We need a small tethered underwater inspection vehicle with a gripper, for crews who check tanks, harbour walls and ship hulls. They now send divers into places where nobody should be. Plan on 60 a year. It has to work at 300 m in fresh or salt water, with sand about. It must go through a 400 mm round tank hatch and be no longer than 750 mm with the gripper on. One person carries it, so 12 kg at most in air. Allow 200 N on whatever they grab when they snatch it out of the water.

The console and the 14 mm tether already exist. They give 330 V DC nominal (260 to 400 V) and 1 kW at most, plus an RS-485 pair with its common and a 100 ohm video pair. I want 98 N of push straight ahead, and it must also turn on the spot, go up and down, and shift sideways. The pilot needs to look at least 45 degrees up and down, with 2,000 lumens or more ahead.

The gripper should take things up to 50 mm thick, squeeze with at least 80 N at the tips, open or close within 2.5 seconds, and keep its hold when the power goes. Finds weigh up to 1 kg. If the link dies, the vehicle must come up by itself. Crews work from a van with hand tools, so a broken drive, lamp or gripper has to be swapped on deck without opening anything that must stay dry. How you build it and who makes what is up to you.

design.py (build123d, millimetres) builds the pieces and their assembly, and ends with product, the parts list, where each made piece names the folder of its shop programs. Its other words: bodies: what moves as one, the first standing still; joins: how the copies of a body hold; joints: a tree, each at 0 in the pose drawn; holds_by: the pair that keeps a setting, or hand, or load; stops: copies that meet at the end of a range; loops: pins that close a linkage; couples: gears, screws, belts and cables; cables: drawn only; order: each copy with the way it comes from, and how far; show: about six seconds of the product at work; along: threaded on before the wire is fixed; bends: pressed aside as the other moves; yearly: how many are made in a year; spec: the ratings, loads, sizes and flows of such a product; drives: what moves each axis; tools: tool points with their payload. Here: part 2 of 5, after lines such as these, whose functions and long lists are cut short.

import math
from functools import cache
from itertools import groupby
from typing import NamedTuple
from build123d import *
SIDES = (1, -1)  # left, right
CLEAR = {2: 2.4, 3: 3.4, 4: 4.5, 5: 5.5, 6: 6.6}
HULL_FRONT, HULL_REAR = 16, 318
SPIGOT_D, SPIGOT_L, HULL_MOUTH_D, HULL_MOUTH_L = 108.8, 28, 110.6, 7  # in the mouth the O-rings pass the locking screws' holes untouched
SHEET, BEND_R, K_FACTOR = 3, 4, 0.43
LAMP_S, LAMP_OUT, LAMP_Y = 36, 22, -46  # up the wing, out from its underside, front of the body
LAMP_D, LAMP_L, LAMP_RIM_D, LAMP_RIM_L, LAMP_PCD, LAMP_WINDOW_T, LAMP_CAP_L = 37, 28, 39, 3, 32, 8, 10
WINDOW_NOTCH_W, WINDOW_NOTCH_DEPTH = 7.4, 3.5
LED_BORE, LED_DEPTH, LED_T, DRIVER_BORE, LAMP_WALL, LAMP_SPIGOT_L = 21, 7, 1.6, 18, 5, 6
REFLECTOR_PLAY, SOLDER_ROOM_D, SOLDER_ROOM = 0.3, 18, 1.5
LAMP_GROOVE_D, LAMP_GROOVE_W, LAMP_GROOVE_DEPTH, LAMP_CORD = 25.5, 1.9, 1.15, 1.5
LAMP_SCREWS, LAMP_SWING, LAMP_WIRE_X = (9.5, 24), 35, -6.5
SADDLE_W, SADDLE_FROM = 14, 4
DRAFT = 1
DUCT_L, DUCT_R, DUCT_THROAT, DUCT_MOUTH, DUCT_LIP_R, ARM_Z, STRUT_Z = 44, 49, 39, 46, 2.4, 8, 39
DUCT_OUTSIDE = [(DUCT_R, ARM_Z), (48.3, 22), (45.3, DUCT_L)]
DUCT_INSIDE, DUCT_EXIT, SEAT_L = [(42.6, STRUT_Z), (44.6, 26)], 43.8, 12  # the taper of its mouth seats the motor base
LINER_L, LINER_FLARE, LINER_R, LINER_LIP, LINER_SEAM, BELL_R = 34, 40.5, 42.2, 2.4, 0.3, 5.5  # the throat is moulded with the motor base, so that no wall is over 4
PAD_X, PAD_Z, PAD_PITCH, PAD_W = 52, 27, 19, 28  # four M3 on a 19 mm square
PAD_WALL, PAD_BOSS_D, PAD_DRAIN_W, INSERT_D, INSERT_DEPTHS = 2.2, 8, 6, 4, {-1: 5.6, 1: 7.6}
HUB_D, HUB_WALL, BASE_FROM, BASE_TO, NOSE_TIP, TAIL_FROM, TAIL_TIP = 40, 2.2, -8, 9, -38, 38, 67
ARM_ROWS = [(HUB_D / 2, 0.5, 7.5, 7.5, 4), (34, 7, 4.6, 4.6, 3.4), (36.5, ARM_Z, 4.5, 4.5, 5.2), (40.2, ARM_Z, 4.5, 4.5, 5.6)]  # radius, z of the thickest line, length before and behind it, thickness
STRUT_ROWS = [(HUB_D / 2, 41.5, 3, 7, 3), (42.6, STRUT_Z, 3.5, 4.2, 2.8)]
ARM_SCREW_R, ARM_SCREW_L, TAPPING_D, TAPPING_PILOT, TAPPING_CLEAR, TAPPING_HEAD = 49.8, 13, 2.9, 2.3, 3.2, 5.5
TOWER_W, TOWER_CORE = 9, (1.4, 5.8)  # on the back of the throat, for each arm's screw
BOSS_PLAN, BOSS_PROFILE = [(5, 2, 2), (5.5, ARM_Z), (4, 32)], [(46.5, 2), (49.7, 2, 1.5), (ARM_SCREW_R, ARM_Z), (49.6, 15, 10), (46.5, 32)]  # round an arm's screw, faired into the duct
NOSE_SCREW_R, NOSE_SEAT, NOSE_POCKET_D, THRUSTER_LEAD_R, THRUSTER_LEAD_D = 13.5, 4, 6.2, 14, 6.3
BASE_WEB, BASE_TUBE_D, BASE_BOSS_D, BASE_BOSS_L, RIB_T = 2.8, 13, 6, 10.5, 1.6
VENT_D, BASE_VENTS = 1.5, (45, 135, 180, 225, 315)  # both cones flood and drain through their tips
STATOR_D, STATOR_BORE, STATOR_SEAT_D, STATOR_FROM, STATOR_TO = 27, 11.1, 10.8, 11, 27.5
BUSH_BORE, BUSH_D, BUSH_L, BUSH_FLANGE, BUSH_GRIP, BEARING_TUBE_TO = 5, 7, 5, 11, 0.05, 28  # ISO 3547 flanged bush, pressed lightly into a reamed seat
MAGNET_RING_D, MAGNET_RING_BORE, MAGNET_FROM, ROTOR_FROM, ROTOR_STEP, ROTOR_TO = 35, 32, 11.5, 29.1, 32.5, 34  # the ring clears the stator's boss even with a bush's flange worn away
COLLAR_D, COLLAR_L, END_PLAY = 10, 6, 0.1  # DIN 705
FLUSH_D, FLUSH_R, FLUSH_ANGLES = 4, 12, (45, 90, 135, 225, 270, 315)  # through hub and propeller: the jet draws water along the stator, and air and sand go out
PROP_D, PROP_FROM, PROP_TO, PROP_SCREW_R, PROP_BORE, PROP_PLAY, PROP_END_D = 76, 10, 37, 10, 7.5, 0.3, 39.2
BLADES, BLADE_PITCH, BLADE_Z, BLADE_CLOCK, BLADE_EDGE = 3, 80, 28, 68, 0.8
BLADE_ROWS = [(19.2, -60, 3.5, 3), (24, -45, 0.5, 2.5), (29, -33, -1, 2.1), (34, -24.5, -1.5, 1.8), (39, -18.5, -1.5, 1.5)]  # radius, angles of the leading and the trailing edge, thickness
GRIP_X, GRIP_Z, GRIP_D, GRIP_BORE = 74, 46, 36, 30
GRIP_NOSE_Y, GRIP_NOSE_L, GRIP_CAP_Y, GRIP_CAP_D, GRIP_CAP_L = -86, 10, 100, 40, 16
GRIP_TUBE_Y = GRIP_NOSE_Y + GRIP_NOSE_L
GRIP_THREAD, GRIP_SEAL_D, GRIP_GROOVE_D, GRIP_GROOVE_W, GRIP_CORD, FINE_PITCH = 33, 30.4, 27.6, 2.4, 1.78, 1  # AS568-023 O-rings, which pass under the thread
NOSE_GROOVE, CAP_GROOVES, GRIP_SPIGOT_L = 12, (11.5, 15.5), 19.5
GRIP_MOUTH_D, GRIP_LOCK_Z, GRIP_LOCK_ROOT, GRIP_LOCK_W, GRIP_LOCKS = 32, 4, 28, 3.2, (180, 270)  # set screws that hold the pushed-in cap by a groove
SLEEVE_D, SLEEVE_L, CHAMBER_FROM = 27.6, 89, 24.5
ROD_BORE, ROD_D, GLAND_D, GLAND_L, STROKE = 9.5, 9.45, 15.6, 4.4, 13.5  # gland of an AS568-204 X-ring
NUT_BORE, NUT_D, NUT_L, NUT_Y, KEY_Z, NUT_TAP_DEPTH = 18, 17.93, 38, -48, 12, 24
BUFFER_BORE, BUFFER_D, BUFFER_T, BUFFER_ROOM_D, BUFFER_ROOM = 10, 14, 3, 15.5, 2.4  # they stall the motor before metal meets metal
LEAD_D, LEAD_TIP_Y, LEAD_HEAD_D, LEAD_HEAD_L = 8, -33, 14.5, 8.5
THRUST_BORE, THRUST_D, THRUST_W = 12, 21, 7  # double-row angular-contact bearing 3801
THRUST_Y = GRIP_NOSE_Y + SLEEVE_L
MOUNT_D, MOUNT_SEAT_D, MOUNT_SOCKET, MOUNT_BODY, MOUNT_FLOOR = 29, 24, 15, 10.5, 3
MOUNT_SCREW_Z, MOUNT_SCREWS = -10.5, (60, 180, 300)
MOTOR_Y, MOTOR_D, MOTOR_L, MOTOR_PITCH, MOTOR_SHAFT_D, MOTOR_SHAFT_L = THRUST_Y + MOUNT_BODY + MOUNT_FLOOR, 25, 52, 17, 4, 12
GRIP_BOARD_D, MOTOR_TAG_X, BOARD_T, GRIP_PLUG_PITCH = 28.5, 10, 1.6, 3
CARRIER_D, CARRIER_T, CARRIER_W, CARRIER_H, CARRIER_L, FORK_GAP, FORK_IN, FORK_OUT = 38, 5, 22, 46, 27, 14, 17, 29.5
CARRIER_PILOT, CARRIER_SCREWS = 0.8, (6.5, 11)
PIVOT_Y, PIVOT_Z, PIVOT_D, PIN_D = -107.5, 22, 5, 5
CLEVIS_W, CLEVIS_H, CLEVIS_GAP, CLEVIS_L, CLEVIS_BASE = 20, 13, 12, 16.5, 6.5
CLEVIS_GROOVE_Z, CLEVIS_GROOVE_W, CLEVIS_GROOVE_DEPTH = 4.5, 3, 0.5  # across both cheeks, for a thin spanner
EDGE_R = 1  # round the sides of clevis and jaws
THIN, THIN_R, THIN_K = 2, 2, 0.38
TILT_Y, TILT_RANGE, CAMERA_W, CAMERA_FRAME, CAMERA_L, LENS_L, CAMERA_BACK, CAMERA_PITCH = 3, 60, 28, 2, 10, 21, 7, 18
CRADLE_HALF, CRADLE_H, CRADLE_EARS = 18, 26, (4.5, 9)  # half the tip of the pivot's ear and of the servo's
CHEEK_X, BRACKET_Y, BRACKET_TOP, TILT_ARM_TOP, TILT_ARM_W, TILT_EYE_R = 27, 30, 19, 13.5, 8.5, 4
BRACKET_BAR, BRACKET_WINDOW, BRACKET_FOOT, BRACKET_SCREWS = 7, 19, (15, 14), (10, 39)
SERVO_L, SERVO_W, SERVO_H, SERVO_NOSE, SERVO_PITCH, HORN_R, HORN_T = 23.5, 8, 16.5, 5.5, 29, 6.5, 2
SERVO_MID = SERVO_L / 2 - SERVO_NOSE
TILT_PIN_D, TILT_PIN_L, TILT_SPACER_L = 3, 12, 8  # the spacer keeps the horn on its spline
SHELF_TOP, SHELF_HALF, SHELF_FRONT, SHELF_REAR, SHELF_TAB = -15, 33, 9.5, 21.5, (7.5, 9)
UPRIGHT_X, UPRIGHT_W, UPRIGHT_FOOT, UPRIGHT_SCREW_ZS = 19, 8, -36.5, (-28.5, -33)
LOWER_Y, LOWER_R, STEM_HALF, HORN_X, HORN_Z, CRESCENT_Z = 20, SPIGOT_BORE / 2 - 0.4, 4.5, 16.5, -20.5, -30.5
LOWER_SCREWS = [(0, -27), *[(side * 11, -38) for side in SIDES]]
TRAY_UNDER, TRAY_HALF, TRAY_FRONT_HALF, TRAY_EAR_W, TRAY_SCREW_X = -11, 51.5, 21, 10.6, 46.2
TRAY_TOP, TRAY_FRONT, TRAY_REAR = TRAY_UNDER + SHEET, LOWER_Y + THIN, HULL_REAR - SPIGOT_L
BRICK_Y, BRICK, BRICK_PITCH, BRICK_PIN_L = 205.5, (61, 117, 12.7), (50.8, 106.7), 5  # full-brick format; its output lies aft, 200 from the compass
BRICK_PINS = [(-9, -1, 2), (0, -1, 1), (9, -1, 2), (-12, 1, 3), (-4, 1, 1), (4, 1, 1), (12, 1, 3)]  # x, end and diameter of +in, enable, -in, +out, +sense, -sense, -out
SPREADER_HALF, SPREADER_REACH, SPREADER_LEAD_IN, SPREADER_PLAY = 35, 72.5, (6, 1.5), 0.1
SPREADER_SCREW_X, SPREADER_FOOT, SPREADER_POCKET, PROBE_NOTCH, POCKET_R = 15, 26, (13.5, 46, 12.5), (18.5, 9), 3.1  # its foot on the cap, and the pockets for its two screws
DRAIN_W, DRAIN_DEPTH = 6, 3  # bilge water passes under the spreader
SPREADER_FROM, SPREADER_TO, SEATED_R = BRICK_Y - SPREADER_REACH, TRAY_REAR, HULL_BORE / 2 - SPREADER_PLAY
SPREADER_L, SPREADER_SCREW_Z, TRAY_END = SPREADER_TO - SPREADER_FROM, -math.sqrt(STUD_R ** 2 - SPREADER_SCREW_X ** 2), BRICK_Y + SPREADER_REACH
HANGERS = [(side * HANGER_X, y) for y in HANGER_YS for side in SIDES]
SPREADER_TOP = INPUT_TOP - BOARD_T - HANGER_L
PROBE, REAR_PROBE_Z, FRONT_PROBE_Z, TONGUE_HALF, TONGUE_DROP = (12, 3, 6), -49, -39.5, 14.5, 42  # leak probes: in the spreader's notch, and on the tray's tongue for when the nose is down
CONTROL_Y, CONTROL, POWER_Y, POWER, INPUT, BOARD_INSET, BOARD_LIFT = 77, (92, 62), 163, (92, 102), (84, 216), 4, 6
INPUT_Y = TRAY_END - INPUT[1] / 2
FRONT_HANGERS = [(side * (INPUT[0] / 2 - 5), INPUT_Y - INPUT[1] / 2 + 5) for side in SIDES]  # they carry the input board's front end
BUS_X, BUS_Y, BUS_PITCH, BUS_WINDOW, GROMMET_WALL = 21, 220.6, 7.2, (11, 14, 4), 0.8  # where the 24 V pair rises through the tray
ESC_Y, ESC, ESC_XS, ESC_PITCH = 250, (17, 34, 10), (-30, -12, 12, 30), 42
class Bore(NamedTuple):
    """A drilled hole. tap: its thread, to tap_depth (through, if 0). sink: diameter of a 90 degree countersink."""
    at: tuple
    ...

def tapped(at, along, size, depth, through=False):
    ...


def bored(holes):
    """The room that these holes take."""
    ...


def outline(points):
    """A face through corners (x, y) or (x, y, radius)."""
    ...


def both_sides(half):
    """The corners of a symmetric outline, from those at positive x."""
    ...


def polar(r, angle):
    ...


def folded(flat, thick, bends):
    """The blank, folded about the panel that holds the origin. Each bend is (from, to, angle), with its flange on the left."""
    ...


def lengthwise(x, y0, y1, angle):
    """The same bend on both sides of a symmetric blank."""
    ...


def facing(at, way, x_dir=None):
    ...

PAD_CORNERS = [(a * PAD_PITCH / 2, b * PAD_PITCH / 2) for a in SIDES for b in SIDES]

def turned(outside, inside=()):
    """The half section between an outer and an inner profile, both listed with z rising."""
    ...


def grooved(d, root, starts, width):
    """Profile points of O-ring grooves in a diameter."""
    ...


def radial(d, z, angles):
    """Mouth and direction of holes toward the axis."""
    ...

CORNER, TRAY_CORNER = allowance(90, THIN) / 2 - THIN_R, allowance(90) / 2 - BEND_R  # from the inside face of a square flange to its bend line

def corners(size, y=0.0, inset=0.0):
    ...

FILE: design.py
BOARD_SCREWS = [*corners(CONTROL, CONTROL_Y, BOARD_INSET), *corners(POWER, POWER_Y, BOARD_INSET)]
ESC_SCREWS = [(x, ESC_Y + end * ESC_PITCH / 2) for x in ESC_XS for end in SIDES]
FOOT_SCREWS = [(side * BRACKET_SCREWS[0], BRACKET_SCREWS[1]) for side in SIDES]
TRAY_FRONT_BEND, TRAY_REAR_BEND = TRAY_FRONT + SHEET - TRAY_CORNER, TRAY_REAR - SHEET + TRAY_CORNER
TRAY_BENDS = [((TRAY_HALF, TRAY_FRONT_BEND - POWER_Y), (-TRAY_HALF, TRAY_FRONT_BEND - POWER_Y), -90), ((-TRAY_HALF - 1, TRAY_REAR_BEND - POWER_Y), (TRAY_HALF + 1, TRAY_REAR_BEND - POWER_Y), 90)]
TRAY_HOLES = [*[tapped((x, y - POWER_Y, SHEET), (0, 0, -1), 3, SHEET + 1, True) for x, y in (*BOARD_SCREWS, *ESC_SCREWS, *FRONT_HANGERS, *FOOT_SCREWS)],
              *[tapped((x, TRAY_FRONT - POWER_Y, z - TRAY_UNDER), (0, 1, 0), 3, SHEET + 1, True) for x, z in LOWER_SCREWS],
              *[Bore((side * TRAY_SCREW_X, TRAY_REAR - POWER_Y, -TRAY_UNDER), (0, -1, 0), CLEAR[3], SHEET + 1) for side in SIDES]]


def flat_tray():
    """About the middle of the power board."""
    down = lambda z: TRAY_FRONT_BEND - TRAY_CORNER - TRAY_UNDER + z
    ear, arm, shoulder, bar = TRAY_REAR_BEND + TRAY_CORNER - TRAY_TOP, TRAY_HALF - TRAY_EAR_W, HULL_FRONT + SPIGOT_L + 2, LOWER_SCREWS[-1][1] + 4
    tongue = [(TONGUE_HALF, down(-TONGUE_DROP), 3), (TONGUE_HALF, down(bar), 3), (STEM_HALF, down(bar), 1), (STEM_HALF, down(CRESCENT_Z + 1), 1), (TRAY_FRONT_HALF, down(HORN_Z + 1), 2)]
    half = [*tongue, (TRAY_FRONT_HALF, shoulder, 2), (TRAY_HALF, shoulder, 5), (TRAY_HALF, ear + 5, 2), (arm, ear + 5, 2), (arm, TRAY_END, 4)]
    with BuildSketch() as flat:
        add(outline(both_sides(half)))
        with Locations(*HANGERS):
            Circle(CLEAR[3] / 2, mode=Mode.SUBTRACT)
        with Locations((BUS_X, BUS_Y)):
            RectangleRounded(*BUS_WINDOW, mode=Mode.SUBTRACT)
    return flat.face().moved(Pos(0, -POWER_Y))


def make_tray():
    with BuildPart() as tray:
        add(folded(flat_tray(), SHEET, TRAY_BENDS))
        add(bored(TRAY_HOLES), mode=Mode.SUBTRACT)
    return tray.part


BRICK_SCREWS = corners(BRICK_PITCH, BRICK_Y)
SPREADER_HOLES = [tapped((x, y, SPREADER_TOP), (0, 0, -1), 3, 7.5) for x, y in (*HANGERS, *BRICK_SCREWS)]
SPREADER_FOOT_HOLES = [Bore((side * SPREADER_SCREW_X, SPREADER_TO, SPREADER_SCREW_Z), (0, -1, 0), CLEAR[4], SPREADER_FOOT + 1) for side in SIDES]


def profile_spreader_pockets():
    width, length, _ = SPREADER_POCKET
    pocket = outline(both_sides([(width / 2, -length, POCKET_R), (width / 2, 0, POCKET_R)]))
    return [Pos(side * SPREADER_SCREW_X, SPREADER_TO - SPREADER_FOOT) * pocket for side in SIDES]


def profile_probe_notch():
    width, length = PROBE_NOTCH
    return outline(both_sides([(width / 2, SPREADER_TO - length, POCKET_R), (width / 2, SPREADER_TO + length, POCKET_R)]))


def make_heat_spreader():
    """The converter's cold plate. It is bolted to the rear cap on thermal paste, and its round back slides in the hull's bore: by both ways 0.4 K/W to the water."""
    (lead_in, rise), depth = SPREADER_LEAD_IN, SPREADER_POCKET[2]
    with BuildPart() as spreader:
        with BuildSketch():
            add(outline([(0, SPREADER_FROM), (SEATED_R - rise, SPREADER_FROM), (SEATED_R, SPREADER_FROM + lead_in), (SEATED_R, SPREADER_TO), (0, SPREADER_TO)]))
        revolve(axis=Axis.Y)
        with Locations((0, SPREADER_FROM, SPREADER_TOP)):
            Box(2 * SPREADER_HALF, SPREADER_L, SEATED_R, align=(Align.CENTER, Align.MIN, Align.MAX), mode=Mode.INTERSECT)
        with Locations((0, SPREADER_FROM, -SEATED_R)):
            Box(DRAIN_W, SPREADER_L, 2 * DRAIN_DEPTH, align=(Align.CENTER, Align.MIN, Align.CENTER), mode=Mode.SUBTRACT)
        for pocket in profile_spreader_pockets():
            extrude(Pos(0, 0, -SEATED_R) * pocket, depth, mode=Mode.SUBTRACT)
        extrude(profile_probe_notch(), -SEATED_R, mode=Mode.SUBTRACT)
        add(bored([*SPREADER_HOLES, *SPREADER_FOOT_HOLES]), mode=Mode.SUBTRACT)
    return spreader.part


def make_board(size, screws, holes=()):
    with BuildPart() as board:
        with BuildSketch():
            Rectangle(*size)
            with Locations(*screws):
                Circle(1.6, mode=Mode.SUBTRACT)
            for x, y, d in holes:
                with Locations((x, y)):
                    Circle(d / 2, mode=Mode.SUBTRACT)
        extrude(amount=BOARD_T)
    return board.part


INPUT_SCREWS = [(x, y - INPUT_Y) for x, y in (*HANGERS, *FRONT_HANGERS)]
INPUT_PIN_HOLES = [(-x, BRICK_Y - INPUT_Y + end * BRICK_PITCH[1] / 2, d + 0.3) for x, end, d in BRICK_PINS]
INPUT_BUS_HOLES = [(-BUS_X, BUS_Y - INPUT_Y + end * BUS_PITCH / 2, 3.5) for end in SIDES]


def make_control_board():
    return make_board(CONTROL, corners(CONTROL, inset=BOARD_INSET))


def make_power_board():
    return make_board(POWER, corners(POWER, inset=BOARD_INSET))


def make_input_board():
    """Soldered on the converter's pins, with its parts downward: the fuse lies open ahead of the spreader."""
    return make_board(INPUT, INPUT_SCREWS, [*INPUT_PIN_HOLES, *INPUT_BUS_HOLES])


CHEEK_BEND, CHEEK_REACH, FOOT_BEND = CHEEK_X + CORNER, BRACKET_Y - THIN - TILT_Y, TRAY_TOP + THIN - CORNER
BRACKET_BENDS = [((BRACKET_FOOT[0] + 1, FOOT_BEND), (-BRACKET_FOOT[0] - 1, FOOT_BEND), -90), *lengthwise(CHEEK_BEND, TRAY_TOP + 1, BRACKET_TOP + 1, 90)]
BRACKET_HOLES = [Bore((CHEEK_X + THIN, 0, THIN + CHEEK_REACH), (-1, 0, 0), TILT_PIN_D, THIN + 1, reamed=True),
                 *[tapped((-CHEEK_X - THIN, 0, THIN + CHEEK_REACH - SERVO_MID + end * SERVO_PITCH / 2), (1, 0, 0), 2, THIN + 1, True) for end in SIDES]]


def flat_camera_bracket():
    """Seen from the dome: a frame on a foot. A slim arm slopes down to the pivot, and a broader one carries the servo."""
    pivot, root, under = CHEEK_BEND + CORNER + CHEEK_REACH, CHEEK_BEND + 3, TRAY_TOP + 1.5
    (foot, foot_l), heel, post, nose = BRACKET_FOOT, FOOT_BEND - CORNER, CHEEK_X - THIN_R - 0.5, SERVO_NOSE + 6.5
    arm = [(post, under, 1), (post, TILT_ARM_TOP - TILT_ARM_W, 0.4), (root, TILT_ARM_TOP - TILT_ARM_W, 4), (pivot + 1.2, -TILT_EYE_R - 1, TILT_EYE_R - 0.5), (pivot + TILT_EYE_R + 1.2, 2.4, TILT_EYE_R - 0.5),
           (root, TILT_ARM_TOP, 4), (post, TILT_ARM_TOP, 0.4), (post, BRACKET_TOP, 2)]
    cheek = [(-root, BRACKET_TOP, 4), (2 - pivot, 12.5, 4), (-pivot - nose, 5, 2), (-pivot - nose, under, 2)]
    toe = [(foot + THIN, under), (foot + THIN, TRAY_TOP + THIN + THIN_R + 1, 0.9), (foot, TRAY_TOP + THIN + THIN_R + 1, 0.9), (foot, heel - foot_l, 3)]
    with BuildSketch() as flat:
        add(outline([*arm, *cheek, *[(-x, *rest) for x, *rest in toe], *reversed(toe)]))
        with Locations((SERVO_MID - pivot, 0)):
            Rectangle(SERVO_L + 0.3, SERVO_W + 0.3, mode=Mode.SUBTRACT)
        with Locations(*[(x, heel + BRACKET_Y - y) for x, y in FOOT_SCREWS]):
            Circle(CLEAR[3] / 2, mode=Mode.SUBTRACT)
        add(outline(both_sides([(BRACKET_WINDOW, 2, 3), (BRACKET_WINDOW, BRACKET_TOP - BRACKET_BAR, 3)])), mode=Mode.SUBTRACT)
    return flat.face()


def make_camera_bracket():
    with BuildPart() as bracket:
        add(folded(flat_camera_bracket(), THIN, BRACKET_BENDS))
        add(bored(BRACKET_HOLES), mode=Mode.SUBTRACT)
    return bracket.part


UPRIGHT_SCREWS = [(side * UPRIGHT_X, z) for side in SIDES for z in UPRIGHT_SCREW_ZS]
LOWER_HOLES = [tapped((x, z, THIN), (0, 0, -1), 2, THIN + 1, True) for x, z in UPRIGHT_SCREWS]


def flat_lower_plate():
    """Seen from the dome: a crescent on a stem, and two wings for the uprights. Its round foot steadies the tray's front end in the flange."""
    inner, outer, top = UPRIGHT_X - UPRIGHT_W / 2 + 0.5, UPRIGHT_X + UPRIGHT_W / 2, UPRIGHT_SCREW_ZS[0] + 2.5
    wing = [(outer, -LOWER_R), (outer, top, 2), (inner, top, 1.5), (inner, -33, 1.5), (10, -33.5, 3), (STEM_HALF, -38, 0.8)]
    crescent = [(STEM_HALF, CRESCENT_Z, 0.8), (9, CRESCENT_Z, 2), (HORN_X, HORN_Z - 2.5, 1), (HORN_X, HORN_Z, 0.8), (8, HORN_Z - 2, 20)]
    with BuildSketch() as flat:
        add(outline(both_sides([*wing, *crescent])))
        Circle(LOWER_R, mode=Mode.INTERSECT)
        with Locations(*LOWER_SCREWS):
            Circle(CLEAR[3] / 2, mode=Mode.SUBTRACT)
    return flat.face()


def make_lower_plate():
    with BuildPart() as plate:
        extrude(flat_lower_plate(), THIN)
        add(bored(LOWER_HOLES), mode=Mode.SUBTRACT)
    return plate.part


UPRIGHT_BEND, TAB_BEND = LOWER_Y - THIN + CORNER - SHELF_FRONT, SHELF_HALF - THIN + CORNER
SHELF_BENDS = [*lengthwise(TAB_BEND, SHELF_REAR - SHELF_FRONT - SHELF_TAB[0] - 0.5, SHELF_REAR - SHELF_FRONT + 0.5, -90),
               *[((x - UPRIGHT_W / 2 - 0.5, UPRIGHT_BEND), (x + UPRIGHT_W / 2 + 0.5, UPRIGHT_BEND), -90) for x in (UPRIGHT_X, -UPRIGHT_X)]]


def flat_camera_shelf():
    """About the middle of its front edge. It stands on two uprights, and screens the lens from the lights on the boards."""
    down = lambda z: UPRIGHT_BEND + CORNER + SHELF_TOP - THIN - z
    (tab_w, tab_l), rear, root = SHELF_TAB, SHELF_REAR - SHELF_FRONT, LOWER_Y - THIN - THIN_R - SHELF_FRONT - 1
    inner, outer, end, tip = UPRIGHT_X - UPRIGHT_W / 2, UPRIGHT_X + UPRIGHT_W / 2, SHELF_HALF - THIN - THIN_R - 0.5, TAB_BEND + CORNER + tab_l - THIN
    upright = [(outer + THIN, rear), (outer + THIN, root, 0.9), (outer, root, 0.9), (outer, down(UPRIGHT_FOOT), 3), (inner, down(UPRIGHT_FOOT), 1), (inner, root, 0.9), (inner - THIN, root, 0.9), (inner - THIN, rear, 1)]
    with BuildSketch() as flat:
        add(outline(both_sides([(end, 0, 2), (end, rear - tab_w, 0.4), (tip, rear - tab_w, 1.5), (tip, rear, 1.5), *upright])))
        with Locations(*[(x, down(z)) for x, z in UPRIGHT_SCREWS]):
            Circle(CLEAR[2] / 2, mode=Mode.SUBTRACT)
    return flat.face()


def make_camera_shelf():
    with BuildPart() as shelf:
        add(folded(flat_camera_shelf(), THIN, SHELF_BENDS))
    return shelf.part


CRADLE_BEND = CRADLE_HALF - THIN + CORNER
CRADLE_BENDS = lengthwise(CRADLE_BEND, -CRADLE_H, CRADLE_H, 90)
CAMERA_SCREWS = [(0, end * CAMERA_PITCH / 2) for end in SIDES]
CRADLE_HOLES = [tapped((CRADLE_HALF, 0, THIN + CAMERA_BACK), (-1, 0, 0), 2, THIN + 1, True), *[tapped((-CRADLE_HALF, end * HORN_R, THIN + CAMERA_BACK), (1, 0, 0), 2, THIN + 1, True) for end in SIDES]]


def flat_camera_cradle():
    root, tip = CRADLE_BEND + 3.5, CRADLE_BEND + CORNER + CAMERA_BACK + 4
    with BuildSketch() as flat:
        add(outline([(side * x, side * y, r) for side, ear in zip(SIDES, CRADLE_EARS) for x, y, r in ((root, -CRADLE_H / 2, 2), (tip, -ear, 2), (tip, ear, 2), (root, CRADLE_H / 2, 2))]))
        Circle(4, mode=Mode.SUBTRACT)
        with Locations(*CAMERA_SCREWS):
            Circle(CLEAR[2] / 2, mode=Mode.SUBTRACT)
    return flat.face()


def make_camera_cradle():
    with BuildPart() as cradle:
        add(folded(flat_camera_cradle(), THIN, CRADLE_BENDS))
        add(bored(CRADLE_HOLES), mode=Mode.SUBTRACT)
    return cradle.part


# ---- Lamps: z runs aft from the front of the body, the saddle lies at +x

LAMP_BOLTS = [polar(LAMP_PCD / 2, 45 + 90 * k) for k in range(4)]
DRIVER_FROM = LED_DEPTH + LAMP_WALL
LAMP_OUTSIDE = [(LAMP_RIM_D - 0.6, 0), (LAMP_RIM_D, 0.3), (LAMP_RIM_D, LAMP_RIM_L), (LAMP_D, LAMP_RIM_L + 1), (LAMP_D, LAMP_L)]
LAMP_FRONT_BORE = [(LED_BORE, 0), (LED_BORE, LED_DEPTH), (0, LED_DEPTH)]
LAMP_REAR_BORE = [(0, DRIVER_FROM), (DRIVER_BORE, DRIVER_FROM), (DRIVER_BORE, LAMP_L - 1.2), (DRIVER_BORE + 1, LAMP_L)]
LAMP_HOLES = [*[tapped((x, y, z), (0, 0, way), 3, 7) for x, y in LAMP_BOLTS for z, way in ((0, 1), (LAMP_L, -1))],
              *[tapped((LAMP_D / 2, 0, z), (-1, 0, 0), 3, 6.3) for z in LAMP_SCREWS], Bore((LAMP_WIRE_X, 0, LED_DEPTH), (0, 0, 1), 3, LAMP_WALL + 1)]


def make_lamp_body():
    with BuildPart() as body:
        revolve(turned(LAMP_OUTSIDE, [*LAMP_FRONT_BORE, *LAMP_REAR_BORE]), Axis.Z)
        with BuildSketch():
            Circle((LAMP_GROOVE_D + LAMP_GROOVE_W) / 2)
            Circle((LAMP_GROOVE_D - LAMP_GROOVE_W) / 2, mode=Mode.SUBTRACT)
        extrude(amount=LAMP_GROOVE_DEPTH, mode=Mode.SUBTRACT)
        add(bored(LAMP_HOLES), mode=Mode.SUBTRACT)
    return body.part


LAMP_PLUG_D, LAMP_PLUG_ROOT, LAMP_PLUG_GROOVE, LAMP_PLUG_GROOVE_W = DRIVER_BORE - 0.06, DRIVER_BORE - 2.4, -4.2, 2
LAMP_CAP_PLUG = [(LAMP_PLUG_D - 1, -LAMP_SPIGOT_L), (LAMP_PLUG_D, 0.5 - LAMP_SPIGOT_L)]
LAMP_CAP_RIM = [(LAMP_PLUG_D, 0), (LAMP_D, 0), (LAMP_RIM_D, 3), (LAMP_RIM_D, LAMP_CAP_L - 0.6), (LAMP_RIM_D - 1.2, LAMP_CAP_L)]
LAMP_CAP_PORT = tapped((0, 0, LAMP_CAP_L), (0, 0, -1), 6, LAMP_CAP_L + 2, True)
LAMP_CAP_RECESS = Bore((0, 0, -LAMP_SPIGOT_L), (0, 0, 1), 10, LAMP_SPIGOT_L + 2)  # keeps the lead off the metal
LAMP_CAP_HOLES = [Bore((x, y, LAMP_CAP_L), (0, 0, -1), CLEAR[3], LAMP_CAP_L + 1) for x, y in LAMP_BOLTS]


def make_lamp_cap():
    with BuildPart() as cap:
        revolve(turned([*LAMP_CAP_PLUG, *grooved(LAMP_PLUG_D, LAMP_PLUG_ROOT, [LAMP_PLUG_GROOVE], LAMP_PLUG_GROOVE_W), *LAMP_CAP_RIM]), Axis.Z)
        add(bored([LAMP_CAP_RECESS, LAMP_CAP_PORT, *LAMP_CAP_HOLES]), mode=Mode.SUBTRACT)
    return cap.part


WINDOW_HOLES = [Bore((x, y, WINDOW_NOTCH_DEPTH), (0, 0, 1), CLEAR[3], LAMP_WINDOW_T - WINDOW_NOTCH_DEPTH + 0.5) for x, y in LAMP_BOLTS]


def flat_lamp_window():
    with BuildSketch() as flat:
        Circle(LAMP_RIM_D / 2)
    return flat.face()


def make_lamp_window():
    """It bears 6.5 MPa at 30 bar. Its screws lie on nylon washers and go in without thread-locker, which would craze it."""
    with BuildPart() as window:
        extrude(flat_lamp_window(), LAMP_WINDOW_T)
        with BuildSketch():
            with PolarLocations(LAMP_PCD / 2 + WINDOW_NOTCH_W / 2, 4, 45):
                SlotCenterToCenter(WINDOW_NOTCH_W, WINDOW_NOTCH_W)
        extrude(amount=WINDOW_NOTCH_DEPTH, mode=Mode.SUBTRACT)
        add(bored(WINDOW_HOLES), mode=Mode.SUBTRACT)
    return window.part


REFLECTOR_L = LED_DEPTH - LED_T - REFLECTOR_PLAY
REFLECTOR_OUTSIDE = [(LED_BORE - 0.1, 0), (LED_BORE - 0.1, REFLECTOR_L - 0.5), (LED_BORE - 1.1, REFLECTOR_L)]
REFLECTOR_INSIDE = [(LED_BORE - 1.6, 0), (16, 1.7), (11.5, REFLECTOR_L - SOLDER_ROOM - 0.5), (11.5, REFLECTOR_L - SOLDER_ROOM)]
REFLECTOR_RECESS = [(SOLDER_ROOM_D, REFLECTOR_L - SOLDER_ROOM), (SOLDER_ROOM_D, REFLECTOR_L)]  # clears the LED's soldered leads


def make_reflector():
    with BuildPart() as reflector:
        revolve(turned(REFLECTOR_OUTSIDE, [*REFLECTOR_INSIDE, *REFLECTOR_RECESS]), Axis.Z)
    return reflector.part


def make_lamp_saddle():
    with BuildPart() as saddle:
        with BuildSketch(Plane.XY.offset(SADDLE_FROM)):
            add(outline([(LAMP_D / 2 - 3, -SADDLE_W / 2), (LAMP_OUT, -SADDLE_W / 2, 1), (LAMP_OUT, SADDLE_W / 2, 1), (LAMP_D / 2 - 3, SADDLE_W / 2)]))
            Circle(LAMP_D / 2, mode=Mode.SUBTRACT)
        extrude(amount=LAMP_L - SADDLE_FROM)
        add(bored([Bore((LAMP_OUT, 0, z), (-1, 0, 0), CLEAR[3], 6) for z in LAMP_SCREWS]), mode=Mode.SUBTRACT)
    return saddle.part


# ---- Thrusters

def slope(length, angle=DRAFT):
    """What a drafted face gains over this length."""
    return length * math.tan(math.radians(angle))


def foil(r, z, nose, tail, thick):
    """The section of an arm or strut at radius r along x."""
    halves = [(nose, -1), (tail, 1)]
    return Wire([Edge.make_ellipse(length, thick / 2, Plane((r, 0, z), x_dir=(0, 0, way), z_dir=(1, 0, 0)), -90, 90) for length, way in halves])


def vane(rows):
    """It reaches 1.5 into the hub and into the ring."""
    (root, *first), (tip, *last) = rows[0], rows[-1]
    return Solid.make_loft([foil(*row) for row in [(root - 1.5, *first), *rows, (tip + 1.5, *last)]], ruled=True)

def ogive(start, tip, shoulder, wall=0.0):
    """Half the section of a pointed fairing, or of its hollow inside this wall."""
    way, r, knee = math.copysign(1, tip - start), HUB_D / 2 - wall, start + math.copysign(shoulder, tip - start)
    end = tip - way * 1.2 * wall
    with BuildSketch(Plane.XZ) as section:
        with BuildLine():
            Polyline((VENT_D, end), (0, end), (0, start), (r, start), (r - slope(shoulder), knee))
            ThreePointArc((r - slope(shoulder), knee), (r * 0.7, knee + (end - knee) * 0.54), (VENT_D, end))
        make_face()
    return section.sketch


def around(solid, count, start=0):
    return [solid.rotate(Axis.Z, start + 360 * k / count) for k in range(count)]


def peg(d, at, way, length, angle=DRAFT):
    """A drafted boss or core pin, d across at this point and growing along its way."""
    return Solid.make_cone(d / 2, d / 2 + slope(length, angle), length, Plane(at, z_dir=way))


def seat(z):
    """A point on the taper of the duct's mouth."""
    return DUCT_MOUTH - slope(z), z


def section_duct_wall():
    with BuildSketch(Plane.XZ) as section:
        with BuildLine():
            FilletPolyline(seat(0), (DUCT_R - slope(ARM_Z), 0), DUCT_OUTSIDE[0], radius=DUCT_LIP_R)
            ThreePointArc(*DUCT_OUTSIDE)
            Polyline(DUCT_OUTSIDE[-1], (DUCT_EXIT, DUCT_L), DUCT_INSIDE[0])
            ThreePointArc(*DUCT_INSIDE, seat(SEAT_L))
            Line(seat(SEAT_L), seat(0))
        make_face()
    return section.sketch


def duct_pad():
    """Four bosses in a rim that drains aft; a slide forms it."""
    corner, height, face = (PAD_W - PAD_PITCH) / 2, PAD_X - DUCT_THROAT, Plane.YZ.offset(PAD_X).shift_origin((PAD_X, 0, PAD_Z))
    with BuildPart() as pad:
        with BuildSketch(face):
            RectangleRounded(PAD_W, PAD_W, corner)
        extrude(amount=-height, taper=-DRAFT)
        with BuildSketch(face):
            RectangleRounded(PAD_W - 2 * PAD_WALL, PAD_W - 2 * PAD_WALL, corner - PAD_WALL)
        extrude(amount=-height, taper=DRAFT, mode=Mode.SUBTRACT)
        with BuildSketch(face), Locations((0, PAD_W / 2)):
            Rectangle(PAD_DRAIN_W, 4 * PAD_WALL)
        extrude(amount=-height, taper=DRAFT, mode=Mode.SUBTRACT)
        add([peg(PAD_BOSS_D, (PAD_X, a, PAD_Z + b), (-1, 0, 0), height) for a, b in PAD_CORNERS])
        revolve(Plane.XZ * outline([(0, 0), *[(r - 1, z) for r, z in DUCT_OUTSIDE], (0, DUCT_L)]), Axis.Z, mode=Mode.SUBTRACT)
    return pad.part


ARM_SCREW_HOLES = [Bore(at, way, TAPPING_CLEAR, ARM_SCREW_R - DUCT_MOUTH + 1, sink=TAPPING_HEAD + 0.3) for at, way in radial(2 * ARM_SCREW_R, ARM_Z, range(0, 360, 90))]
TAIL_SHOULDER = STRUT_ROWS[0][1] - TAIL_FROM


def make_duct(drilled=True):
    """The outer skin of the nozzle with its pad, and the hollow tail cone on four struts."""
    with BuildPart() as boss:
        extrude(Plane.YZ * outline(both_sides(BOSS_PLAN)), PAD_X)
        revolve(Plane.YZ * outline([*BOSS_PROFILE, (45, 30)]), Axis.Z, mode=Mode.INTERSECT)
    with BuildPart() as duct:
        revolve(section_duct_wall(), Axis.Z)
        add(around(boss.solid(), 4))
        add(duct_pad())
        revolve(ogive(TAIL_FROM + TAIL_SHOULDER, TAIL_TIP, 1), Axis.Z)
        revolve(turned([(HUB_D - 2 * slope(TAIL_SHOULDER), TAIL_FROM), (HUB_D, TAIL_FROM + TAIL_SHOULDER)]), Axis.Z)
        add(around(vane(STRUT_ROWS), 4, 45))
        revolve(ogive(TAIL_FROM, TAIL_TIP, TAIL_SHOULDER + 0.5, HUB_WALL), Axis.Z, mode=Mode.SUBTRACT)
        Cylinder(VENT_D / 2, 2 * TAIL_TIP, mode=Mode.SUBTRACT)
        for a, b in PAD_CORNERS:  # for heat-set inserts
            with Locations(facing((PAD_X, a, PAD_Z + b), (1, 0, 0))):
                Cylinder(INSERT_D / 2, 2 * INSERT_DEPTHS[math.copysign(1, b)], mode=Mode.SUBTRACT)
        if drilled:
            add(bored(ARM_SCREW_HOLES), mode=Mode.SUBTRACT)
    return duct.part


def section_liner():
    """Bell mouth, throat and diffuser. Behind it the nozzle's hollow floods and drains through the seam at the lip and the slot at its end."""
    rim, waist, flare_from = DUCT_MOUTH - LINER_SEAM, (DUCT_THROAT, ARM_Z), BLADE_Z
    return Plane.XZ * outline([waist, (DUCT_THROAT + slope(ARM_Z), 0, BELL_R), (rim, 0), (rim - slope(LINER_LIP), LINER_LIP), (LINER_R, LINER_LIP, BELL_R - LINER_LIP),
                               (LINER_R - slope(LINER_L - LINER_LIP, 0.6), LINER_L), (LINER_FLARE, LINER_L), (DUCT_THROAT + slope(flare_from - ARM_Z, 0.6), flare_from, 15)])


BASE_SEAT = Bore((0, 0, BASE_FROM), (0, 0, 1), BUSH_D, BEARING_TUBE_TO - BASE_FROM + 1, reamed=True)
ARM_PILOTS = [Bore(at, way, TAPPING_PILOT, DUCT_MOUTH - ARM_SCREW_R + ARM_SCREW_L) for at, way in radial(2 * DUCT_MOUTH, ARM_Z, range(0, 360, 90))]
BASE_FLOOR, LEAD_HOLE_D = BASE_FROM + BASE_WEB, THRUSTER_LEAD_D + 0.4
NOSE_SCREWS = [(0, side * NOSE_SCREW_R) for side in SIDES]


def make_motor_base(drilled=True):
    """The hub with its bearing tube, four arms, and the nozzle's throat, which is so true to the propeller."""
    widest, inside = ARM_ROWS[0][1], HUB_D - 2 * HUB_WALL
    with BuildPart() as tower:
        extrude(Plane.YZ.offset(LINER_R - 1) * outline(both_sides([(TOWER_W / 2 + slope(SEAT_L), 0), (TOWER_W / 2, SEAT_L, 1)])), DUCT_MOUTH)
        revolve(Plane.XZ * outline([(DUCT_MOUTH - 1, 0), seat(0), seat(SEAT_L), (LINER_R - 0.8, SEAT_L), (LINER_R - 0.8, LINER_LIP + 1)]), Axis.Z, mode=Mode.INTERSECT)
        with BuildSketch(Plane.XY.offset(SEAT_L)), Locations((LINER_R - 2, 0)):
            Rectangle(TOWER_CORE[0] + 2, TOWER_CORE[1], align=(Align.MIN, Align.CENTER))
        extrude(amount=LINER_LIP - SEAT_L, taper=DRAFT, mode=Mode.SUBTRACT)
    with BuildPart() as base:
        revolve(turned([(HUB_D - 2 * slope(widest - BASE_FROM), BASE_FROM), (HUB_D, widest), (HUB_D - 2 * slope(BASE_TO - widest), BASE_TO)]), Axis.Z)
        add(around(vane(ARM_ROWS), 4))
        revolve(turned([(inside - 2 * slope(BASE_TO - BASE_FLOOR), BASE_FLOOR, 1), (inside, BASE_TO)]), Axis.Z, mode=Mode.SUBTRACT)
        revolve(turned([(BASE_TUBE_D + 2 * slope(STATOR_FROM - BASE_FLOOR), BASE_FLOOR), (BASE_TUBE_D, STATOR_FROM), (STATOR_BORE - 0.04, STATOR_FROM), (STATOR_SEAT_D, BEARING_TUBE_TO - 0.5), (STATOR_SEAT_D - 0.5, BEARING_TUBE_TO)]), Axis.Z)
        add([peg(BASE_BOSS_D, (x, y, BASE_FROM + BASE_BOSS_L), (0, 0, -1), BASE_BOSS_L - 1) for x, y in NOSE_SCREWS])
        with BuildSketch(Plane.XY.offset(widest)):
            Rectangle(RIB_T, inside + 0.5)
        extrude(amount=BASE_FLOOR - widest - 0.5, taper=-DRAFT)
        revolve(section_liner(), Axis.Z)
        add(around(tower.solid(), 4))
        add([peg(TAPPING_PILOT - 0.2, (x, y, BASE_FROM + BASE_BOSS_L), (0, 0, -1), BASE_BOSS_L) for x, y in NOSE_SCREWS], mode=Mode.SUBTRACT)
        with Locations((THRUSTER_LEAD_R, 0, BASE_FROM)):
            Cylinder(LEAD_HOLE_D / 2, 2 * BASE_WEB + 2, mode=Mode.SUBTRACT)
        with Locations(*[(*polar(FLUSH_R, angle), BASE_FROM) for angle in BASE_VENTS]):
            Cylinder(FLUSH_D / 2, 2 * BASE_WEB, mode=Mode.SUBTRACT)
        if drilled:
            add(bored([BASE_SEAT, *ARM_PILOTS]), mode=Mode.SUBTRACT)
    return base.part


def nose_hollow():
    """It leaves a tube round the lead and round each screw's pocket."""
    tubes = [*[(at, NOSE_POCKET_D) for at in NOSE_SCREWS], ((THRUSTER_LEAD_R, 0), LEAD_HOLE_D)]
    with BuildPart() as hollow:
        revolve(ogive(BASE_FROM, NOSE_TIP, 4.5, HUB_WALL), Axis.Z)
        add([peg(d + 2 * RIB_T, (x, y, BASE_FROM), (0, 0, -1), BASE_FROM - NOSE_TIP) for (x, y), d in tubes], mode=Mode.SUBTRACT)
    return hollow.part


def make_nose_cone():
    length = BASE_FROM - NOSE_TIP
    with BuildPart() as nose:
        revolve(ogive(BASE_FROM, NOSE_TIP, 5), Axis.Z)
        add(nose_hollow(), mode=Mode.SUBTRACT)
        add([peg(NOSE_POCKET_D, (x, y, BASE_FROM - NOSE_SEAT), (0, 0, -1), length) for x, y in NOSE_SCREWS], mode=Mode.SUBTRACT)
        add(peg(LEAD_HOLE_D, (THRUSTER_LEAD_R, 0, BASE_FROM), (0, 0, -1), length), mode=Mode.SUBTRACT)
        with Locations(*[(x, y, BASE_FROM) for x, y in NOSE_SCREWS]):
            Cylinder(TAPPING_CLEAR / 2, 2 * NOSE_SEAT, mode=Mode.SUBTRACT)
        Cylinder(VENT_D / 2, -2 * NOSE_TIP, mode=Mode.SUBTRACT)
    return nose.part


def on_helix(r, angle):
    """A point of a right-handed blade's face."""
    return Vector(*polar(r, angle), BLADE_Z + BLADE_PITCH * angle / 360)


def blade_section(r, leading, trailing, thick):
    """A flat face toward the jet, a round back toward the inlet, and rounded edges."""
    start, end, edge = on_helix(r, leading), on_helix(r, trailing), BLADE_EDGE / 2
    along = (end - start).normalized()
    back = (along * along.Z - Vector(0, 0, 1)).normalized()
    corners = [start + back * edge, end + back * edge, end - back * edge, start - back * edge]
    crests = [(start + end) / 2 + back * (thick - edge), end + along * edge, None, start - along * edge]
    return Wire([Edge.make_three_point_arc(a, crest, b) if crest else Edge.make_line(a, b) for a, crest, b in zip(corners, crests, [*corners[1:], corners[0]])])


def propeller_hub():
    """It is widest where its mould parts, along each blade's root and back to the next, and drafted from there to both ends."""
    _, leading, trailing, _ = BLADE_ROWS[0]
    corners = [(angle + 360 * k / BLADES, on_helix(0, angle).Z) for k in range(BLADES + 1) for angle in (leading, trailing)][:-1]
    ring = lambda d, level=None: Wire([Edge.make_spline([Vector(*polar(d / 2, BLADE_CLOCK + a + (b - a) * k / 8), level or z + (w - z) * k / 8) for k in range(9)], parameters=list(range(9)))
                                       for (a, z), (b, w) in zip(corners, corners[1:])])
    return Solid.make_loft([ring(PROP_END_D, PROP_FROM), ring(HUB_D), ring(PROP_END_D, PROP_TO)], ruled=True)


PROP_SEAT_D = MAGNET_RING_D + PROP_PLAY
PROP_HOLE = Bore((0, 0, PROP_TO), (0, 0, -1), PROP_BORE, PROP_TO - ROTOR_TO + 1)


@cache
def make_right_hand_propeller(drilled=True):
    """Three tapered blades with swept leading edges, on a cup that covers the rotor."""
    with BuildPart() as propeller:
        add(around(Solid.make_loft([blade_section(*row) for row in BLADE_ROWS]), BLADES, BLADE_CLOCK))
        revolve(turned([(PROP_D, PROP_FROM), (PROP_D, PROP_TO)]), Axis.Z, mode=Mode.INTERSECT)
        add(propeller_hub())
        revolve(turned([(PROP_SEAT_D + 2 * slope(ROTOR_TO - PROP_FROM, 0.8), PROP_FROM), (PROP_SEAT_D, ROTOR_TO)]), Axis.Z, mode=Mode.SUBTRACT)
        with Locations(*[(side * PROP_SCREW_R, 0, PROP_TO) for side in SIDES]):
            Cylinder(CLEAR[3] / 2, 8, mode=Mode.SUBTRACT)
        with Locations(*[(*polar(FLUSH_R, angle), PROP_TO) for angle in FLUSH_ANGLES]):
            Cylinder(FLUSH_D / 2, 8, mode=Mode.SUBTRACT)
        if drilled:
            add(bored([PROP_HOLE]), mode=Mode.SUBTRACT)
    return propeller.part


def make_left_hand_propeller(drilled=True):
    with BuildPart() as propeller:
        add(make_right_hand_propeller(drilled).mirror(Plane.XZ))
    return propeller.part


ROTOR_SEAT_D = MAGNET_RING_BORE - 0.06
ROTOR_OUTSIDE = [(ROTOR_SEAT_D - 0.8, ROTOR_FROM), (ROTOR_SEAT_D, ROTOR_FROM + 0.4), (ROTOR_SEAT_D, ROTOR_STEP), (MAGNET_RING_D, ROTOR_STEP), (MAGNET_RING_D, ROTOR_TO)]
ROTOR_BORE = Bore((0, 0, ROTOR_FROM), (0, 0, 1), BUSH_BORE, ROTOR_TO - ROTOR_FROM + 3, reamed=True)
ROTOR_HOLES = [*[tapped((side * PROP_SCREW_R, 0, ROTOR_TO), (0, 0, -1), 3, ROTOR_TO - ROTOR_FROM + 1, True) for side in SIDES],
               *[Bore((*polar(FLUSH_R, angle), ROTOR_TO), (0, 0, -1), FLUSH_D, ROTOR_TO - ROTOR_FROM + 1) for angle in FLUSH_ANGLES]]


def make_rotor_hub():
    with BuildPart() as hub:
        revolve(turned(ROTOR_OUTSIDE), Axis.Z)
        add(bored([ROTOR_BORE, *ROTOR_HOLES]), mode=Mode.SUBTRACT)
    return hub.part


COLLAR_TO = BASE_FROM - 1 - END_PLAY
SHAFT_FROM, SHAFT_D, SHAFT_SEAT_D = COLLAR_TO - COLLAR_L - 0.9, BUSH_BORE - 0.05, BUSH_BORE + 0.03
SHAFT_COLLAR_D = SHAFT_D - 0.1  # the set screw's burr passes the bushes
SHAFT_OUTSIDE = [(SHAFT_D - 0.8, SHAFT_FROM), (SHAFT_COLLAR_D, SHAFT_FROM + 0.4), (SHAFT_COLLAR_D, SHAFT_FROM + 5.6), (SHAFT_D, SHAFT_FROM + 6), (SHAFT_D, ROTOR_FROM + 0.1),
                 (SHAFT_SEAT_D, ROTOR_FROM + 0.5), (SHAFT_SEAT_D, ROTOR_TO), (7, ROTOR_TO), (7, ROTOR_TO + 2)]


def make_thruster_shaft():
    """Its seat in the hub is knurled."""
    with BuildPart() as shaft:
        revolve(turned(SHAFT_OUTSIDE), Axis.Z)
    return shaft.part


# ---- Gripper

GRIP_TUBE_L, GRIP_THREAD_L, GRIP_PLUG_D = GRIP_CAP_Y - GRIP_TUBE_Y, 7, GRIP_SEAL_D - 0.06
RELIEF_W, GRIP_RELIEF, NOSE_PLUG_L = 2, GRIP_THREAD - 1.6, NOSE_GROOVE + 5
GRIP_SEAL_BORE = [(GRIP_SEAL_D, GRIP_THREAD_L + 3.5), (GRIP_SEAL_D, GRIP_SPIGOT_L + 1), (GRIP_BORE, GRIP_SPIGOT_L + 1.5)]
GRIP_TUBE_FRONT = [(GRIP_THREAD + 0.8, 0), (GRIP_THREAD, 0.4), (GRIP_THREAD, GRIP_THREAD_L + 2.5), (GRIP_THREAD - FINE_PITCH, GRIP_THREAD_L + 2.5), *GRIP_SEAL_BORE]
GRIP_TUBE_REAR = [(d, GRIP_TUBE_L - z) for d, z in reversed([(GRIP_MOUTH_D + 0.8, 0), (GRIP_MOUTH_D, 1), (GRIP_MOUTH_D, GRIP_THREAD_L + 1.3), *GRIP_SEAL_BORE])]
GRIP_TUBE_HOLES = [tapped(at, way, 3, 4, True) for at, way in radial(GRIP_D, GRIP_TUBE_L - GRIP_LOCK_Z, GRIP_LOCKS)]


def make_gripper_tube():
    with BuildPart() as tube:
        revolve(turned([(GRIP_D, 0), (GRIP_D, GRIP_TUBE_L)], [*GRIP_TUBE_FRONT, *GRIP_TUBE_REAR]), Axis.Z)
        add(bored(GRIP_TUBE_HOLES), mode=Mode.SUBTRACT)
    return tube.part


def grip_plug(grooves, length):
    """The sealing land that enters the tube, whose mouth is at z = 0."""
    return [(GRIP_PLUG_D, GRIP_THREAD_L), *grooved(GRIP_PLUG_D, GRIP_GROOVE_D, grooves, GRIP_GROOVE_W), (GRIP_PLUG_D, length - 0.6), (GRIP_PLUG_D - 0.8, length)]


SLEEVE_END, KEY_SHUT = SLEEVE_L - GRIP_NOSE_L, NUT_Y + KEY_Z - GRIP_TUBE_Y
MOUNT_SPIGOT_D, CHAMBER_FLOOR = MOUNT_SEAT_D - 0.05, CHAMBER_FROM - GRIP_NOSE_L
NOSE_RIM = [(GRIP_D - 0.6, -GRIP_NOSE_L), (GRIP_D, 0.3 - GRIP_NOSE_L), (GRIP_D, -0.3), (GRIP_D - 0.6, 0)]
NOSE_THREAD = [(GRIP_RELIEF, 0), (GRIP_RELIEF, RELIEF_W), (GRIP_THREAD, RELIEF_W), (GRIP_THREAD, GRIP_THREAD_L - 0.8)]
NOSE_TAIL = [(SLEEVE_D, NOSE_PLUG_L), (SLEEVE_D, SLEEVE_END - MOUNT_SOCKET - 0.5), (MOUNT_SPIGOT_D, SLEEVE_END - MOUNT_SOCKET - 0.5), (MOUNT_SPIGOT_D, SLEEVE_END - 0.4), (MOUNT_SPIGOT_D - 0.8, SLEEVE_END)]
NOSE_GLAND = [(GLAND_D + 0.8, -GRIP_NOSE_L), (GLAND_D, 0.6 - GRIP_NOSE_L), (GLAND_D, CARRIER_PILOT + GLAND_L - GRIP_NOSE_L), (ROD_BORE, CARRIER_PILOT + GLAND_L - GRIP_NOSE_L)]
NOSE_CHAMBER = [(ROD_BORE, CHAMBER_FLOOR - BUFFER_ROOM), (BUFFER_ROOM_D, CHAMBER_FLOOR - BUFFER_ROOM), (BUFFER_ROOM_D, CHAMBER_FLOOR), (NUT_BORE, CHAMBER_FLOOR), (NUT_BORE, SLEEVE_END - THRUST_W),
                (THRUST_D, SLEEVE_END - THRUST_W), (THRUST_D, SLEEVE_END - 0.3), (THRUST_D + 0.6, SLEEVE_END)]
CARRIER_BOLTS = corners([2 * v for v in CARRIER_SCREWS])
NOSE_HOLES = [tapped((x, y, -GRIP_NOSE_L), (0, 0, 1), 3, 6) for x, y in CARRIER_BOLTS]
NOSE_MOUNT_HOLES = [tapped(at, way, 3, 4.5, True) for at, way in radial(MOUNT_SPIGOT_D, SLEEVE_END + MOUNT_SCREW_Z, MOUNT_SCREWS)]
KEY_SLOT_W, KEY_OVERRUN = 5.6, 1  # the key screw only keeps the nut from turning; nut and clevis stop on the buffers, with solid faces behind


def make_gripper_nose():
    """It seals the rod, guides the nut and seats the thrust bearing; z runs aft from its shoulder."""
    with BuildPart() as nose:
        revolve(turned([*NOSE_RIM, *NOSE_THREAD, *grip_plug([NOSE_GROOVE], NOSE_PLUG_L), *NOSE_TAIL], [*NOSE_GLAND, *NOSE_CHAMBER]), Axis.Z)
        with BuildSketch(Plane.YZ):
            with Locations((0, KEY_SHUT - STROKE / 2)):
                SlotCenterToCenter(STROKE + 2 * KEY_OVERRUN, KEY_SLOT_W, rotation=90)
        extrude(amount=GRIP_D, mode=Mode.SUBTRACT)
        add(bored([*NOSE_HOLES, *NOSE_MOUNT_HOLES]), mode=Mode.SUBTRACT)
    return nose.part


GRIP_CAP_RIM = [(GRIP_CAP_D - 2, -GRIP_CAP_L), (GRIP_CAP_D, 1 - GRIP_CAP_L), (GRIP_CAP_D, -4), (GRIP_D, 0)]
GRIP_CAP_PILOT_D = GRIP_MOUTH_D - 0.1
GRIP_CAP_PILOT = [(GRIP_CAP_PILOT_D, 0), *grooved(GRIP_CAP_PILOT_D, GRIP_LOCK_ROOT, [GRIP_LOCK_Z - GRIP_LOCK_W / 2], GRIP_LOCK_W), (GRIP_CAP_PILOT_D, GRIP_THREAD_L - 0.4)]
GRIP_CAP_INSIDE = [(0, 8 - GRIP_CAP_L), (23, 8 - GRIP_CAP_L), (23, GRIP_SPIGOT_L)]
GRIP_CAP_PORT = tapped((0, 0, -GRIP_CAP_L), (0, 0, 1), 6, 10, True)


def make_gripper_cap():
    """Its z runs forward. It is pushed in without turning; the lead's cores lie in a loop in its hollow, and are plugged on the board first."""
    with BuildPart() as cap:
        revolve(turned([*GRIP_CAP_RIM, *GRIP_CAP_PILOT, *grip_plug(CAP_GROOVES, GRIP_SPIGOT_L)], [(0, -GRIP_CAP_L), *GRIP_CAP_INSIDE]), Axis.Z)
        add(bored([GRIP_CAP_PORT]), mode=Mode.SUBTRACT)
    return cap.part


MOUNT_END, MOTOR_BOSS_D, SET_SCREW_Z = MOUNT_BODY + MOUNT_FLOOR, 7, 5
MOUNT_OUTSIDE = [(MOUNT_D, -MOUNT_SOCKET), (MOUNT_D, MOUNT_END - 0.8), (MOUNT_D - 1.6, MOUNT_END)]
MOUNT_INSIDE = [(MOUNT_SEAT_D + 0.8, -MOUNT_SOCKET), (MOUNT_SEAT_D, 0.4 - MOUNT_SOCKET), (MOUNT_SEAT_D, 0), (NUT_BORE, 0), (NUT_BORE, MOUNT_BODY), (MOTOR_BOSS_D + 0.1, MOUNT_BODY), (MOTOR_BOSS_D + 0.1, MOUNT_END)]
MOUNT_POCKET_D = 6.2
MOUNT_HOLES = [*[Bore((0, side * MOTOR_PITCH / 2, MOUNT_END), (0, 0, -1), CLEAR[3], MOUNT_FLOOR + 1) for side in SIDES], Bore((MOUNT_D / 2, 0, SET_SCREW_Z), (-1, 0, 0), 5, 7)]
MOUNT_SCREW_HOLES = [Bore(at, way, CLEAR[3], 3.5, sink=6.72) for at, way in radial(MOUNT_D, MOUNT_SCREW_Z, MOUNT_SCREWS)]


def make_motor_mount():
    """Its z runs aft from the face that holds the bearing in. Three radial screws take the motor's torque and the thrust."""
    with BuildPart() as mount:
        revolve(turned(MOUNT_OUTSIDE, MOUNT_INSIDE), Axis.Z)
        with BuildSketch():
            SlotCenterToCenter(MOTOR_PITCH, MOUNT_POCKET_D, rotation=90)
        extrude(amount=MOUNT_BODY, mode=Mode.SUBTRACT)
        add(bored([*MOUNT_HOLES, *MOUNT_SCREW_HOLES]), mode=Mode.SUBTRACT)
    return mount.part


LEAD_TIP, LEAD_RELIEF, LEAD_RELIEF_W, LEAD_ROOT, CIRCLIP_W, CIRCLIP_ROOT = LEAD_TIP_Y - THRUST_Y, -THRUST_W - 3, 3, 5.5, 1.1, 11.4
LEAD_SEAT_D = THRUST_BORE + 0.01  # k5, for the bearing
LEAD_OUTSIDE = [(LEAD_ROOT, LEAD_TIP), (LEAD_D, LEAD_TIP + 1.25), *grooved(LEAD_D, LEAD_ROOT, [LEAD_RELIEF - LEAD_RELIEF_W], LEAD_RELIEF_W)[:3], (THRUST_BORE - 0.6, LEAD_RELIEF), (THRUST_BORE, LEAD_RELIEF + 0.3),
                *grooved(THRUST_BORE, CIRCLIP_ROOT, [-THRUST_W - CIRCLIP_W], CIRCLIP_W)[:3], (LEAD_SEAT_D, -THRUST_W), (LEAD_SEAT_D, 0), (LEAD_HEAD_D, 0), (LEAD_HEAD_D, LEAD_HEAD_L - 0.4), (LEAD_HEAD_D - 0.8, LEAD_HEAD_L)]
LEAD_SOCKET = Bore((0, 0, LEAD_HEAD_L), (0, 0, -1), MOTOR_SHAFT_D, 8, reamed=True)
LEAD_HOLES = [tapped((LEAD_HEAD_D / 2, 0, SET_SCREW_Z), (-1, 0, 0), 3, LEAD_HEAD_D + 1, True)]


def make_lead_screw():
    """Its z runs aft from the shoulder behind the bearing. Its Tr 8x1.5 thread is packed with lithium grease with MoS2: 0.9 N mm drive a newton, and 0.4 undo it."""
    with BuildPart() as screw:
        revolve(turned(LEAD_OUTSIDE), Axis.Z)
        add(bored([LEAD_SOCKET, *LEAD_HOLES]), mode=Mode.SUBTRACT)
    return screw.part


NUT_OUTSIDE = [(NUT_D - 1, 0), (NUT_D, 0.5), (NUT_D, NUT_L - 0.5), (NUT_D - 1, NUT_L)]
NUT_ROD_HOLE = Bore((0, 0, 0), (0, 0, 1), 5, 13, 6, 9)
NUT_SCREW_HOLE = tapped((0, 0, NUT_L), (0, 0, -1), LEAD_D, NUT_TAP_DEPTH)
NUT_HOLES = [tapped((NUT_D / 2, 0, KEY_Z), (-1, 0, 0), 3, NUT_D + 1, True)]


def make_drive_nut():
    with BuildPart() as nut:
        revolve(turned(NUT_OUTSIDE), Axis.Z)
        add(bored([NUT_ROD_HOLE, NUT_SCREW_HOLE, *NUT_HOLES]), mode=Mode.SUBTRACT)
    return nut.part


CLEVIS_Y = PIVOT_Y + CLEVIS_L
ROD_L, ROD_FRONT_STUB, ROD_REAR_STUB = NUT_Y - CLEVIS_Y, CLEVIS_BASE, 8
ROD_OUTSIDE = [(4, -ROD_FRONT_STUB), (5, 0.5 - ROD_FRONT_STUB), (5, -1.5), (3.9, -1.5), (3.9, 0), (ROD_D - 1, 0), (ROD_D, 1), (ROD_D, ROD_L - 0.5), (ROD_D - 1, ROD_L),
               (4.6, ROD_L), (4.6, ROD_L + 2), (6, ROD_L + 2), (6, ROD_L + ROD_REAR_STUB - 0.6), (4.8, ROD_L + ROD_REAR_STUB)]


def make_push_rod():
    with BuildPart() as rod:
        revolve(turned(ROD_OUTSIDE), Axis.Z)
    return rod.part


CLEVIS_HOLES = [Bore((-CLEVIS_W / 2, 0, CLEVIS_L), (1, 0, 0), PIN_D, CLEVIS_W / 2, reamed=True), tapped((CLEVIS_W / 2, 0, CLEVIS_L), (-1, 0, 0), PIN_D - 1, CLEVIS_W / 2 - 2, True),
                tapped((0, 0, 0), (0, 0, 1), 5, CLEVIS_BASE + 2, True)]


def profile_clevis():
    """Seen along the pin: (y, z)."""
    return outline(both_sides([(CLEVIS_H / 2, 0, 1.2), (CLEVIS_H / 2, CLEVIS_L + CLEVIS_H / 2, 6)]))


def make_clevis():
    """Its z runs forward. It is turned back on its thread until the pin lies across, and set with thread-locker."""
    with BuildPart() as clevis:
        extrude(Plane.YZ * profile_clevis(), CLEVIS_W / 2, both=True)
        fillet(clevis.faces().filter_by(Axis.X).edges(), EDGE_R)
        with Locations((0, 0, CLEVIS_BASE)):
            Box(CLEVIS_GAP, 2 * CLEVIS_H, 2 * CLEVIS_L, align=(Align.CENTER, Align.CENTER, Align.MIN), mode=Mode.SUBTRACT)
        with Locations(*[(side * CLEVIS_W / 2, 0, CLEVIS_GROOVE_Z) for side in SIDES]):
            Box(2 * CLEVIS_GROOVE_DEPTH, 2 * CLEVIS_H, CLEVIS_GROOVE_W, mode=Mode.SUBTRACT)
        add(bored(CLEVIS_HOLES), mode=Mode.SUBTRACT)
    return clevis.part


FORK_PIVOT, CARRIER_PILOT_D = GRIP_NOSE_Y - PIVOT_Y, GLAND_D - 0.06
CARRIER_FACE_HOLES = [Bore((0, 0, CARRIER_T), (0, 0, -1), 10, CARRIER_T + 2), *[Bore((x, y, CARRIER_T), (0, 0, -1), CLEAR[3], CARRIER_T + 2) for x, y in CARRIER_BOLTS]]
CARRIER_PIVOT_HOLES = [hole for side in SIDES for hole in (Bore((-CARRIER_W / 2, side * PIVOT_Z, FORK_PIVOT), (1, 0, 0), PIVOT_D, CARRIER_W / 2, reamed=True),
                                                           tapped((CARRIER_W / 2, side * PIVOT_Z, FORK_PIVOT), (-1, 0, 0), 4, CARRIER_W / 2 - 2, True))]


def profile_carrier_base():
    with BuildSketch() as base:
        Circle(CARRIER_D / 2)
        Rectangle(CARRIER_W, 2 * FORK_OUT + 2)
        fillet(base.vertices().filter_by(lambda v: abs(abs(v.X) - CARRIER_W / 2) < 1e-6 and abs(v.Y) < FORK_IN), 3.2)
    return base.face()


def profile_carrier_fork():
    """Seen along the pivots: (y, z)."""
    return outline(both_sides([(CARRIER_H / 2, -CARRIER_PILOT), (CARRIER_H / 2, CARRIER_T - 1), (FORK_OUT + 0.5, CARRIER_L, 2)]))
